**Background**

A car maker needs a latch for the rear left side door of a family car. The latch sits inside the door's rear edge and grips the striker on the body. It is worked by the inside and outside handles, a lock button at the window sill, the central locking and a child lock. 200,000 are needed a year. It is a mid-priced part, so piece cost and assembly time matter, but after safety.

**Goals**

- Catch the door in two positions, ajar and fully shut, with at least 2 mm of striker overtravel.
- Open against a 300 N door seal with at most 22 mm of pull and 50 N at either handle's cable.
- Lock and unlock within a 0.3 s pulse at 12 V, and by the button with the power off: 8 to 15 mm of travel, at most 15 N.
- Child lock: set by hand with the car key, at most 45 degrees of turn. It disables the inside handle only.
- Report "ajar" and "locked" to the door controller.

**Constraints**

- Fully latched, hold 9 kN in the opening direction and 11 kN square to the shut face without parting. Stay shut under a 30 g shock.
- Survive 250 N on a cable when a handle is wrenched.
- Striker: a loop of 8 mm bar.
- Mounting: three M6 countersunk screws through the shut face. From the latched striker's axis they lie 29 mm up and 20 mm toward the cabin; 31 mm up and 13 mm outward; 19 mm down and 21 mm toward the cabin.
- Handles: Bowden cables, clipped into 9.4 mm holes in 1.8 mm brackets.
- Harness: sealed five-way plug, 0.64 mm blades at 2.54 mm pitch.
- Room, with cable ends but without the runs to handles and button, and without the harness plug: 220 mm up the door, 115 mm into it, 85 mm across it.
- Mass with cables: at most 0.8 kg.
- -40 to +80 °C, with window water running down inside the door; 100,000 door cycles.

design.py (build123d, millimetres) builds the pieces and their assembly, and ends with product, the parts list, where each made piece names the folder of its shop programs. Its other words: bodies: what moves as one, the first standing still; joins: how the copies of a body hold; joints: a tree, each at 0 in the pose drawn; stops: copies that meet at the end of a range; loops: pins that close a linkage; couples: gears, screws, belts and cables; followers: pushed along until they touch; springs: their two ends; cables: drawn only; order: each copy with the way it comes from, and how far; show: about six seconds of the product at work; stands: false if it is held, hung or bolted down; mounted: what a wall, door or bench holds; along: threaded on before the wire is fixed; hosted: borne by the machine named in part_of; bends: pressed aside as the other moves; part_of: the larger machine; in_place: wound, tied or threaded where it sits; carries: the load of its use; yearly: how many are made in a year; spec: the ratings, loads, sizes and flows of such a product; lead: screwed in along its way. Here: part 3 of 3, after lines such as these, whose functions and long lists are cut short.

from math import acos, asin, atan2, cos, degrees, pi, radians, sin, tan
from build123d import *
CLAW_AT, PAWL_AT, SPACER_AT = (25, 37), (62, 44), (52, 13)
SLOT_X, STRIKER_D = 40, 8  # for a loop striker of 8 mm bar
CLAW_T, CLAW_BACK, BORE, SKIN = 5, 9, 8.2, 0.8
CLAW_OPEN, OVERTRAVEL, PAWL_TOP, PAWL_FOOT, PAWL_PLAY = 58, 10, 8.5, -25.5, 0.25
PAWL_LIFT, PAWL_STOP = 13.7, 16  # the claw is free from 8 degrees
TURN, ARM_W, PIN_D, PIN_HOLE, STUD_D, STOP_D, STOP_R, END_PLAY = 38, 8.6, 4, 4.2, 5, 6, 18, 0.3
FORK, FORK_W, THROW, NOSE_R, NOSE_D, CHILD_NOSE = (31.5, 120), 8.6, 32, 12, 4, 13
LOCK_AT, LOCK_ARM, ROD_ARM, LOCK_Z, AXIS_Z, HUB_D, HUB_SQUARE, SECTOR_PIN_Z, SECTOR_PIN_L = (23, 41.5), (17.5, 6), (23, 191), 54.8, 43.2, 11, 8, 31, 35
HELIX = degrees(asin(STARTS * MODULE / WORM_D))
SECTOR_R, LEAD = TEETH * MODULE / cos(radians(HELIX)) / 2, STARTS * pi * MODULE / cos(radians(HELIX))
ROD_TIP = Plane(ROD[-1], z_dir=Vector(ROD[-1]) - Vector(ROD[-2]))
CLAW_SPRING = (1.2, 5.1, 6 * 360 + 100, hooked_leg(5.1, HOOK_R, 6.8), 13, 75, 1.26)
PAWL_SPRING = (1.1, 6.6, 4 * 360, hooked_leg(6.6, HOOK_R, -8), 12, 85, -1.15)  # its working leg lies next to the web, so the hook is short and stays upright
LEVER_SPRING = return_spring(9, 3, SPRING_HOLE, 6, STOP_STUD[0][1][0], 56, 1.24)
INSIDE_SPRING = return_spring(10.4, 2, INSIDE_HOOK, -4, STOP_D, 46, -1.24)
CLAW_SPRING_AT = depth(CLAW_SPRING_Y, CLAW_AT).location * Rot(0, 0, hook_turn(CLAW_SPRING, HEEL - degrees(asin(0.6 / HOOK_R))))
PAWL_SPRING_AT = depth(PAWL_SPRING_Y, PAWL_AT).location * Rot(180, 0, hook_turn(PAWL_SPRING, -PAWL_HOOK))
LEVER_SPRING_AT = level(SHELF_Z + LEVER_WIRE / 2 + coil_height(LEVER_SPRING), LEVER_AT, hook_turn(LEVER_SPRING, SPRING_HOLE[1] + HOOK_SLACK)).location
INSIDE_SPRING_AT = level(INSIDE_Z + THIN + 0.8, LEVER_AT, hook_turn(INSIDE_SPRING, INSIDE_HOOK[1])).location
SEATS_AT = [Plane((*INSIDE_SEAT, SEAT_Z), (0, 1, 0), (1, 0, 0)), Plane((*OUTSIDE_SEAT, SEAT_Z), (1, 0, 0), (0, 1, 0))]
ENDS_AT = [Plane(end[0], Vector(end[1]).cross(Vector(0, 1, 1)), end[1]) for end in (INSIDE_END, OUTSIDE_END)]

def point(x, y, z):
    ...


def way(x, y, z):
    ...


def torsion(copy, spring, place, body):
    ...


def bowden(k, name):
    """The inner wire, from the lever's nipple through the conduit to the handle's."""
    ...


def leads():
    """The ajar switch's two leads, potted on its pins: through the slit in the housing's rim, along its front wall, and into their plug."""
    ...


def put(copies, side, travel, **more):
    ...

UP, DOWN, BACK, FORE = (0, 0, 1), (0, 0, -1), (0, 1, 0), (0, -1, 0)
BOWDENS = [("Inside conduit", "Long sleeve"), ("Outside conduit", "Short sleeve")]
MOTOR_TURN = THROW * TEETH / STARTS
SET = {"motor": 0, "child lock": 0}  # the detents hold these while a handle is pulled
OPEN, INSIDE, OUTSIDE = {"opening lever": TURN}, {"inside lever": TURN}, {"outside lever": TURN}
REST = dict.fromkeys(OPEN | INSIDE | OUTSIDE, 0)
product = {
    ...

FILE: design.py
    "followers": [
        {"joint": "release", "between": ["Release lever-1", "Lock link-1"], "toward": -1},  # it has no spring of its own: the pawl pushes it back
        {"joint": "pawl", "between": ["Pawl-1", "Claw-1", "Release lever-1"], "toward": -1},
        {"joint": "ajar switch", "between": ["Switch plunger-1", "Claw-1"], "toward": 1},
        {"joint": "lock switch", "between": ["Switch plunger-2", "Worm sector-1"], "toward": 1},
    ],

    "stops": [
        *[{"joint": "claw", "at": at, "between": [part, "Latch body-1"]} for at, part in [(-OVERTRAVEL, "Claw-1"), (CLAW_OPEN, "Claw jacket-1")]],
        *[{"joint": "pawl", "at": at, "between": ["Pawl-1", other]} for at, other in [(0, "Release lever-1"), (PAWL_STOP, "Latch body-1")]],
        *[{"joint": "release", "at": at, "between": ["Release lever-1", "Latch body-1"]} for at in (0, PAWL_STOP)],
        {"joint": "opening lever", "at": 0, "between": ["Opening lever-1", "Stop stud-1"]},
        *[{"joint": "outside lever", "at": at, "between": ["Outside lever-1", other]} for at, other in [(0, "Cover-1"), (TURN, "Stop stud-1")]],
        *[{"joint": "inside lever", "at": at, "between": ["Inside lever-1", "Stop stud-1"]} for at in (0, TURN)],
        *[{"joint": "lock", "at": at, "between": ["Buffer-1", "Housing-1"]} for at in (0, THROW)],
        *[{"joint": "child lock", "at": at, "between": ["Child lock lever-1", "Housing-1"]} for at in (0, THROW)],
    ],
    "springs": [
        torsion("Claw spring-1", CLAW_SPRING, CLAW_SPRING_AT, "claw"),
        torsion("Pawl spring-1", PAWL_SPRING, PAWL_SPRING_AT, "pawl"),
        torsion("Lever spring-1", LEVER_SPRING, LEVER_SPRING_AT, "opening lever"),
        torsion("Inside lever spring-1", INSIDE_SPRING, INSIDE_SPRING_AT, "inside lever"),
    ],
    "bends": [["Detent spring-1", "Worm sector-1"], ["Detent spring-2", "Child lock lever-1"]],
    "cables": [bowden(0, "inside"), bowden(1, "outside"), *leads()],
    "order": [
        put("Face plate-1", BACK, 0),
        put("Pivot rivet-1, Pivot rivet-2, Spacer rivet-1", BACK, 30),
        {"group": "claw", "steps": [put("Claw-1", BACK, 0), {"put": ["Claw jacket-1"], "in_place": "poured"}]},  # moulded round it
        put("@claw", BACK, 25), put("Pawl-1", BACK, 25),
        {"group": "body", "steps": [put("Latch body-1", BACK, 0), put("Switch-1, Switch plunger-1", FORE, 15), put("Bumper-1", BACK, 20), put("Body label-1", FORE, 10)]},
        put("@body", BACK, 30),
        {"group": "release", "steps": [put("Release lever-1", BACK, 0), put("Release hub-1", FORE, 20)]},
        {"group": "back plate", "steps": [put("Back plate-1", BACK, 0), put("Lever stud-1, Stop stud-1", UP, 10)]},
        put("Claw spring-1, Pawl spring-1", BACK, 25), put("@release", BACK, 25), put("@back plate", BACK, 15),
        {"group": "board", "steps": [put("Board-1", UP, 0), put("Header-1", DOWN, 10), put("Switch-2, Switch plunger-2", UP, 10), put("Motor tab-1, Motor tab-2, Lead header-1", UP, 10)]},
        {"group": "motor", "steps": [put("Motor-1, Motor shaft-1", UP, 0), put("Worm-1", (-1, 0, 0), 25)]},
        {"group": "sector", "steps": [put("Worm sector-1", UP, 0), put("Buffer-1", DOWN, 10)]},
        {"group": "actuator", "steps": [put("Housing-1", UP, 0), put("Sector pin-1", UP, 40), put("@board", UP, 55), put("Board screw-1, Board screw-2", UP, 40), put("@motor", UP, 40),
                                        {"put": ["@sector"], "path": [way(0, 0, 6), way(0, 0, 30)], "lead": 2 * pi * SECTOR_R / tan(radians(HELIX)), "at": point(*LOCK_AT, AXIS_Z)},
                                        put("Detent spring-1, Detent spring-2", UP, 40)]},
        put("@actuator", BACK, 45), put("Screw-1, Screw-2, Screw-3", BACK, 20), put("Lead plug-1", UP, 45), put("Lock lever-1", UP, 20),
        {"group": "opening lever", "steps": [put("Opening lever-1", UP, 0), put("Link pin-1", DOWN, 10), put("Link pin-2", UP, 10)]},
        {"group": "inside lever", "steps": [put("Inside lever-1", UP, 0), put("Child lock stud-1", DOWN, 10)]},
        put("Child lock lever-1", UP, 50), put("Lever spring-1", UP, 25), put("Lock link-1", UP, 15), put("@opening lever", UP, 15), put("Outside lever-1", UP, 15), put("@inside lever", UP, 15),
        put("Lever cap-1", UP, 10), put("Circlip-1", (-1, 0, 0), 12), put("Inside lever spring-1", UP, 15), put("Child lock knob-1", UP, 15),
        {"group": "rod", "steps": [put("Lock rod-1", UP, 0), {"put": ["Upper rod sleeve-1", "Lower rod sleeve-1"], "along": "Lock rod-1"}, put("Rod end-1", ROD_TIP.z_dir, 15)]},
        put("@rod", UP, 20),
        *[step for k, (conduit, sleeve), seat, end in zip((1, 2), BOWDENS, SEATS_AT, ENDS_AT) for step in [
            {"group": f"plug {k}", "steps": [put(f"Seat plug-{k}", UP, 0), put(f"Ferrule-{k}", seat.z_dir, 20)]},
            {"group": f"clip {k}", "steps": [put(f"Handle clip-{k}", UP, 0), put(f"Ferrule-{k + 2}", -end.z_dir, 20)]},
            {"group": conduit, "steps": [put(conduit + "-1", UP, 0), {"put": [sleeve + "-1"], "along": conduit + "-1"},
                                         put(f"@plug {k}", -seat.z_dir, 20), put(f"@clip {k}", end.z_dir, 20),
                                         *[put("Wire boot-1", end.z_dir, 15)] * (k == 1), put(f"Handle nipple-{k}", end.z_dir, 50)]},
            put("@" + conduit, UP, 15)]],
        put("Lever nipple-1, Lever nipple-2", UP, 10),
        put("Cover-1", UP, 35), put("Screw-4, Screw-5, Screw-6", UP, 20), put("Slot seal-1", FORE, 25), put("Cover label-1", UP, 10),
    ],
    "show": [{"move": SET | REST | move, "seconds": seconds} for move, seconds in [
        (INSIDE | OPEN, 0.8), (INSIDE | OPEN | {"claw": CLAW_OPEN}, 0.6), ({}, 0.5), ({"claw": 0}, 1),  # opened from inside, and slammed
        ({"motor": MOTOR_TURN}, 0.7), ({"motor": MOTOR_TURN} | OUTSIDE | OPEN, 0.5), ({"motor": MOTOR_TURN}, 0.4), ({}, 0.6),  # locked: the handle runs free
        ({"child lock": THROW}, 0.4), ({"child lock": THROW} | INSIDE, 0.5), ({"child lock": THROW}, 0.4), ({}, 0.4)]],  # child lock on: so does the inside one
    "carries": [{"on": ["Claw-1"], "newtons": 9000, "way": way(*UP)}],  # in the opening direction
    "spec": {
        "grams": 680, "volts": 12, "mates": [["Face plate-1", "M6"]],
        "work": [{"drive": "motor", "by": "motor", "out": "lock", "travel": THROW, "newtons": 200, "rated": 45}],
        "loads": [{"on": "Claw-1", "newtons": 11000, "way": way(*FORE), "at": point(SLOT_X, CLAW_BACK, CLAW_AT[1] + 9)},
                  *[{"on": f"Seat plug-{k}", "newtons": 250, "way": way(*-seat.z_dir)} for k, seat in enumerate(SEATS_AT, 1)]],  # a conduit's thrust when a handle is wrenched
    },
    "stands": False,
    "mounted": ["Face plate-1"],
    "part_of": "car door",
}
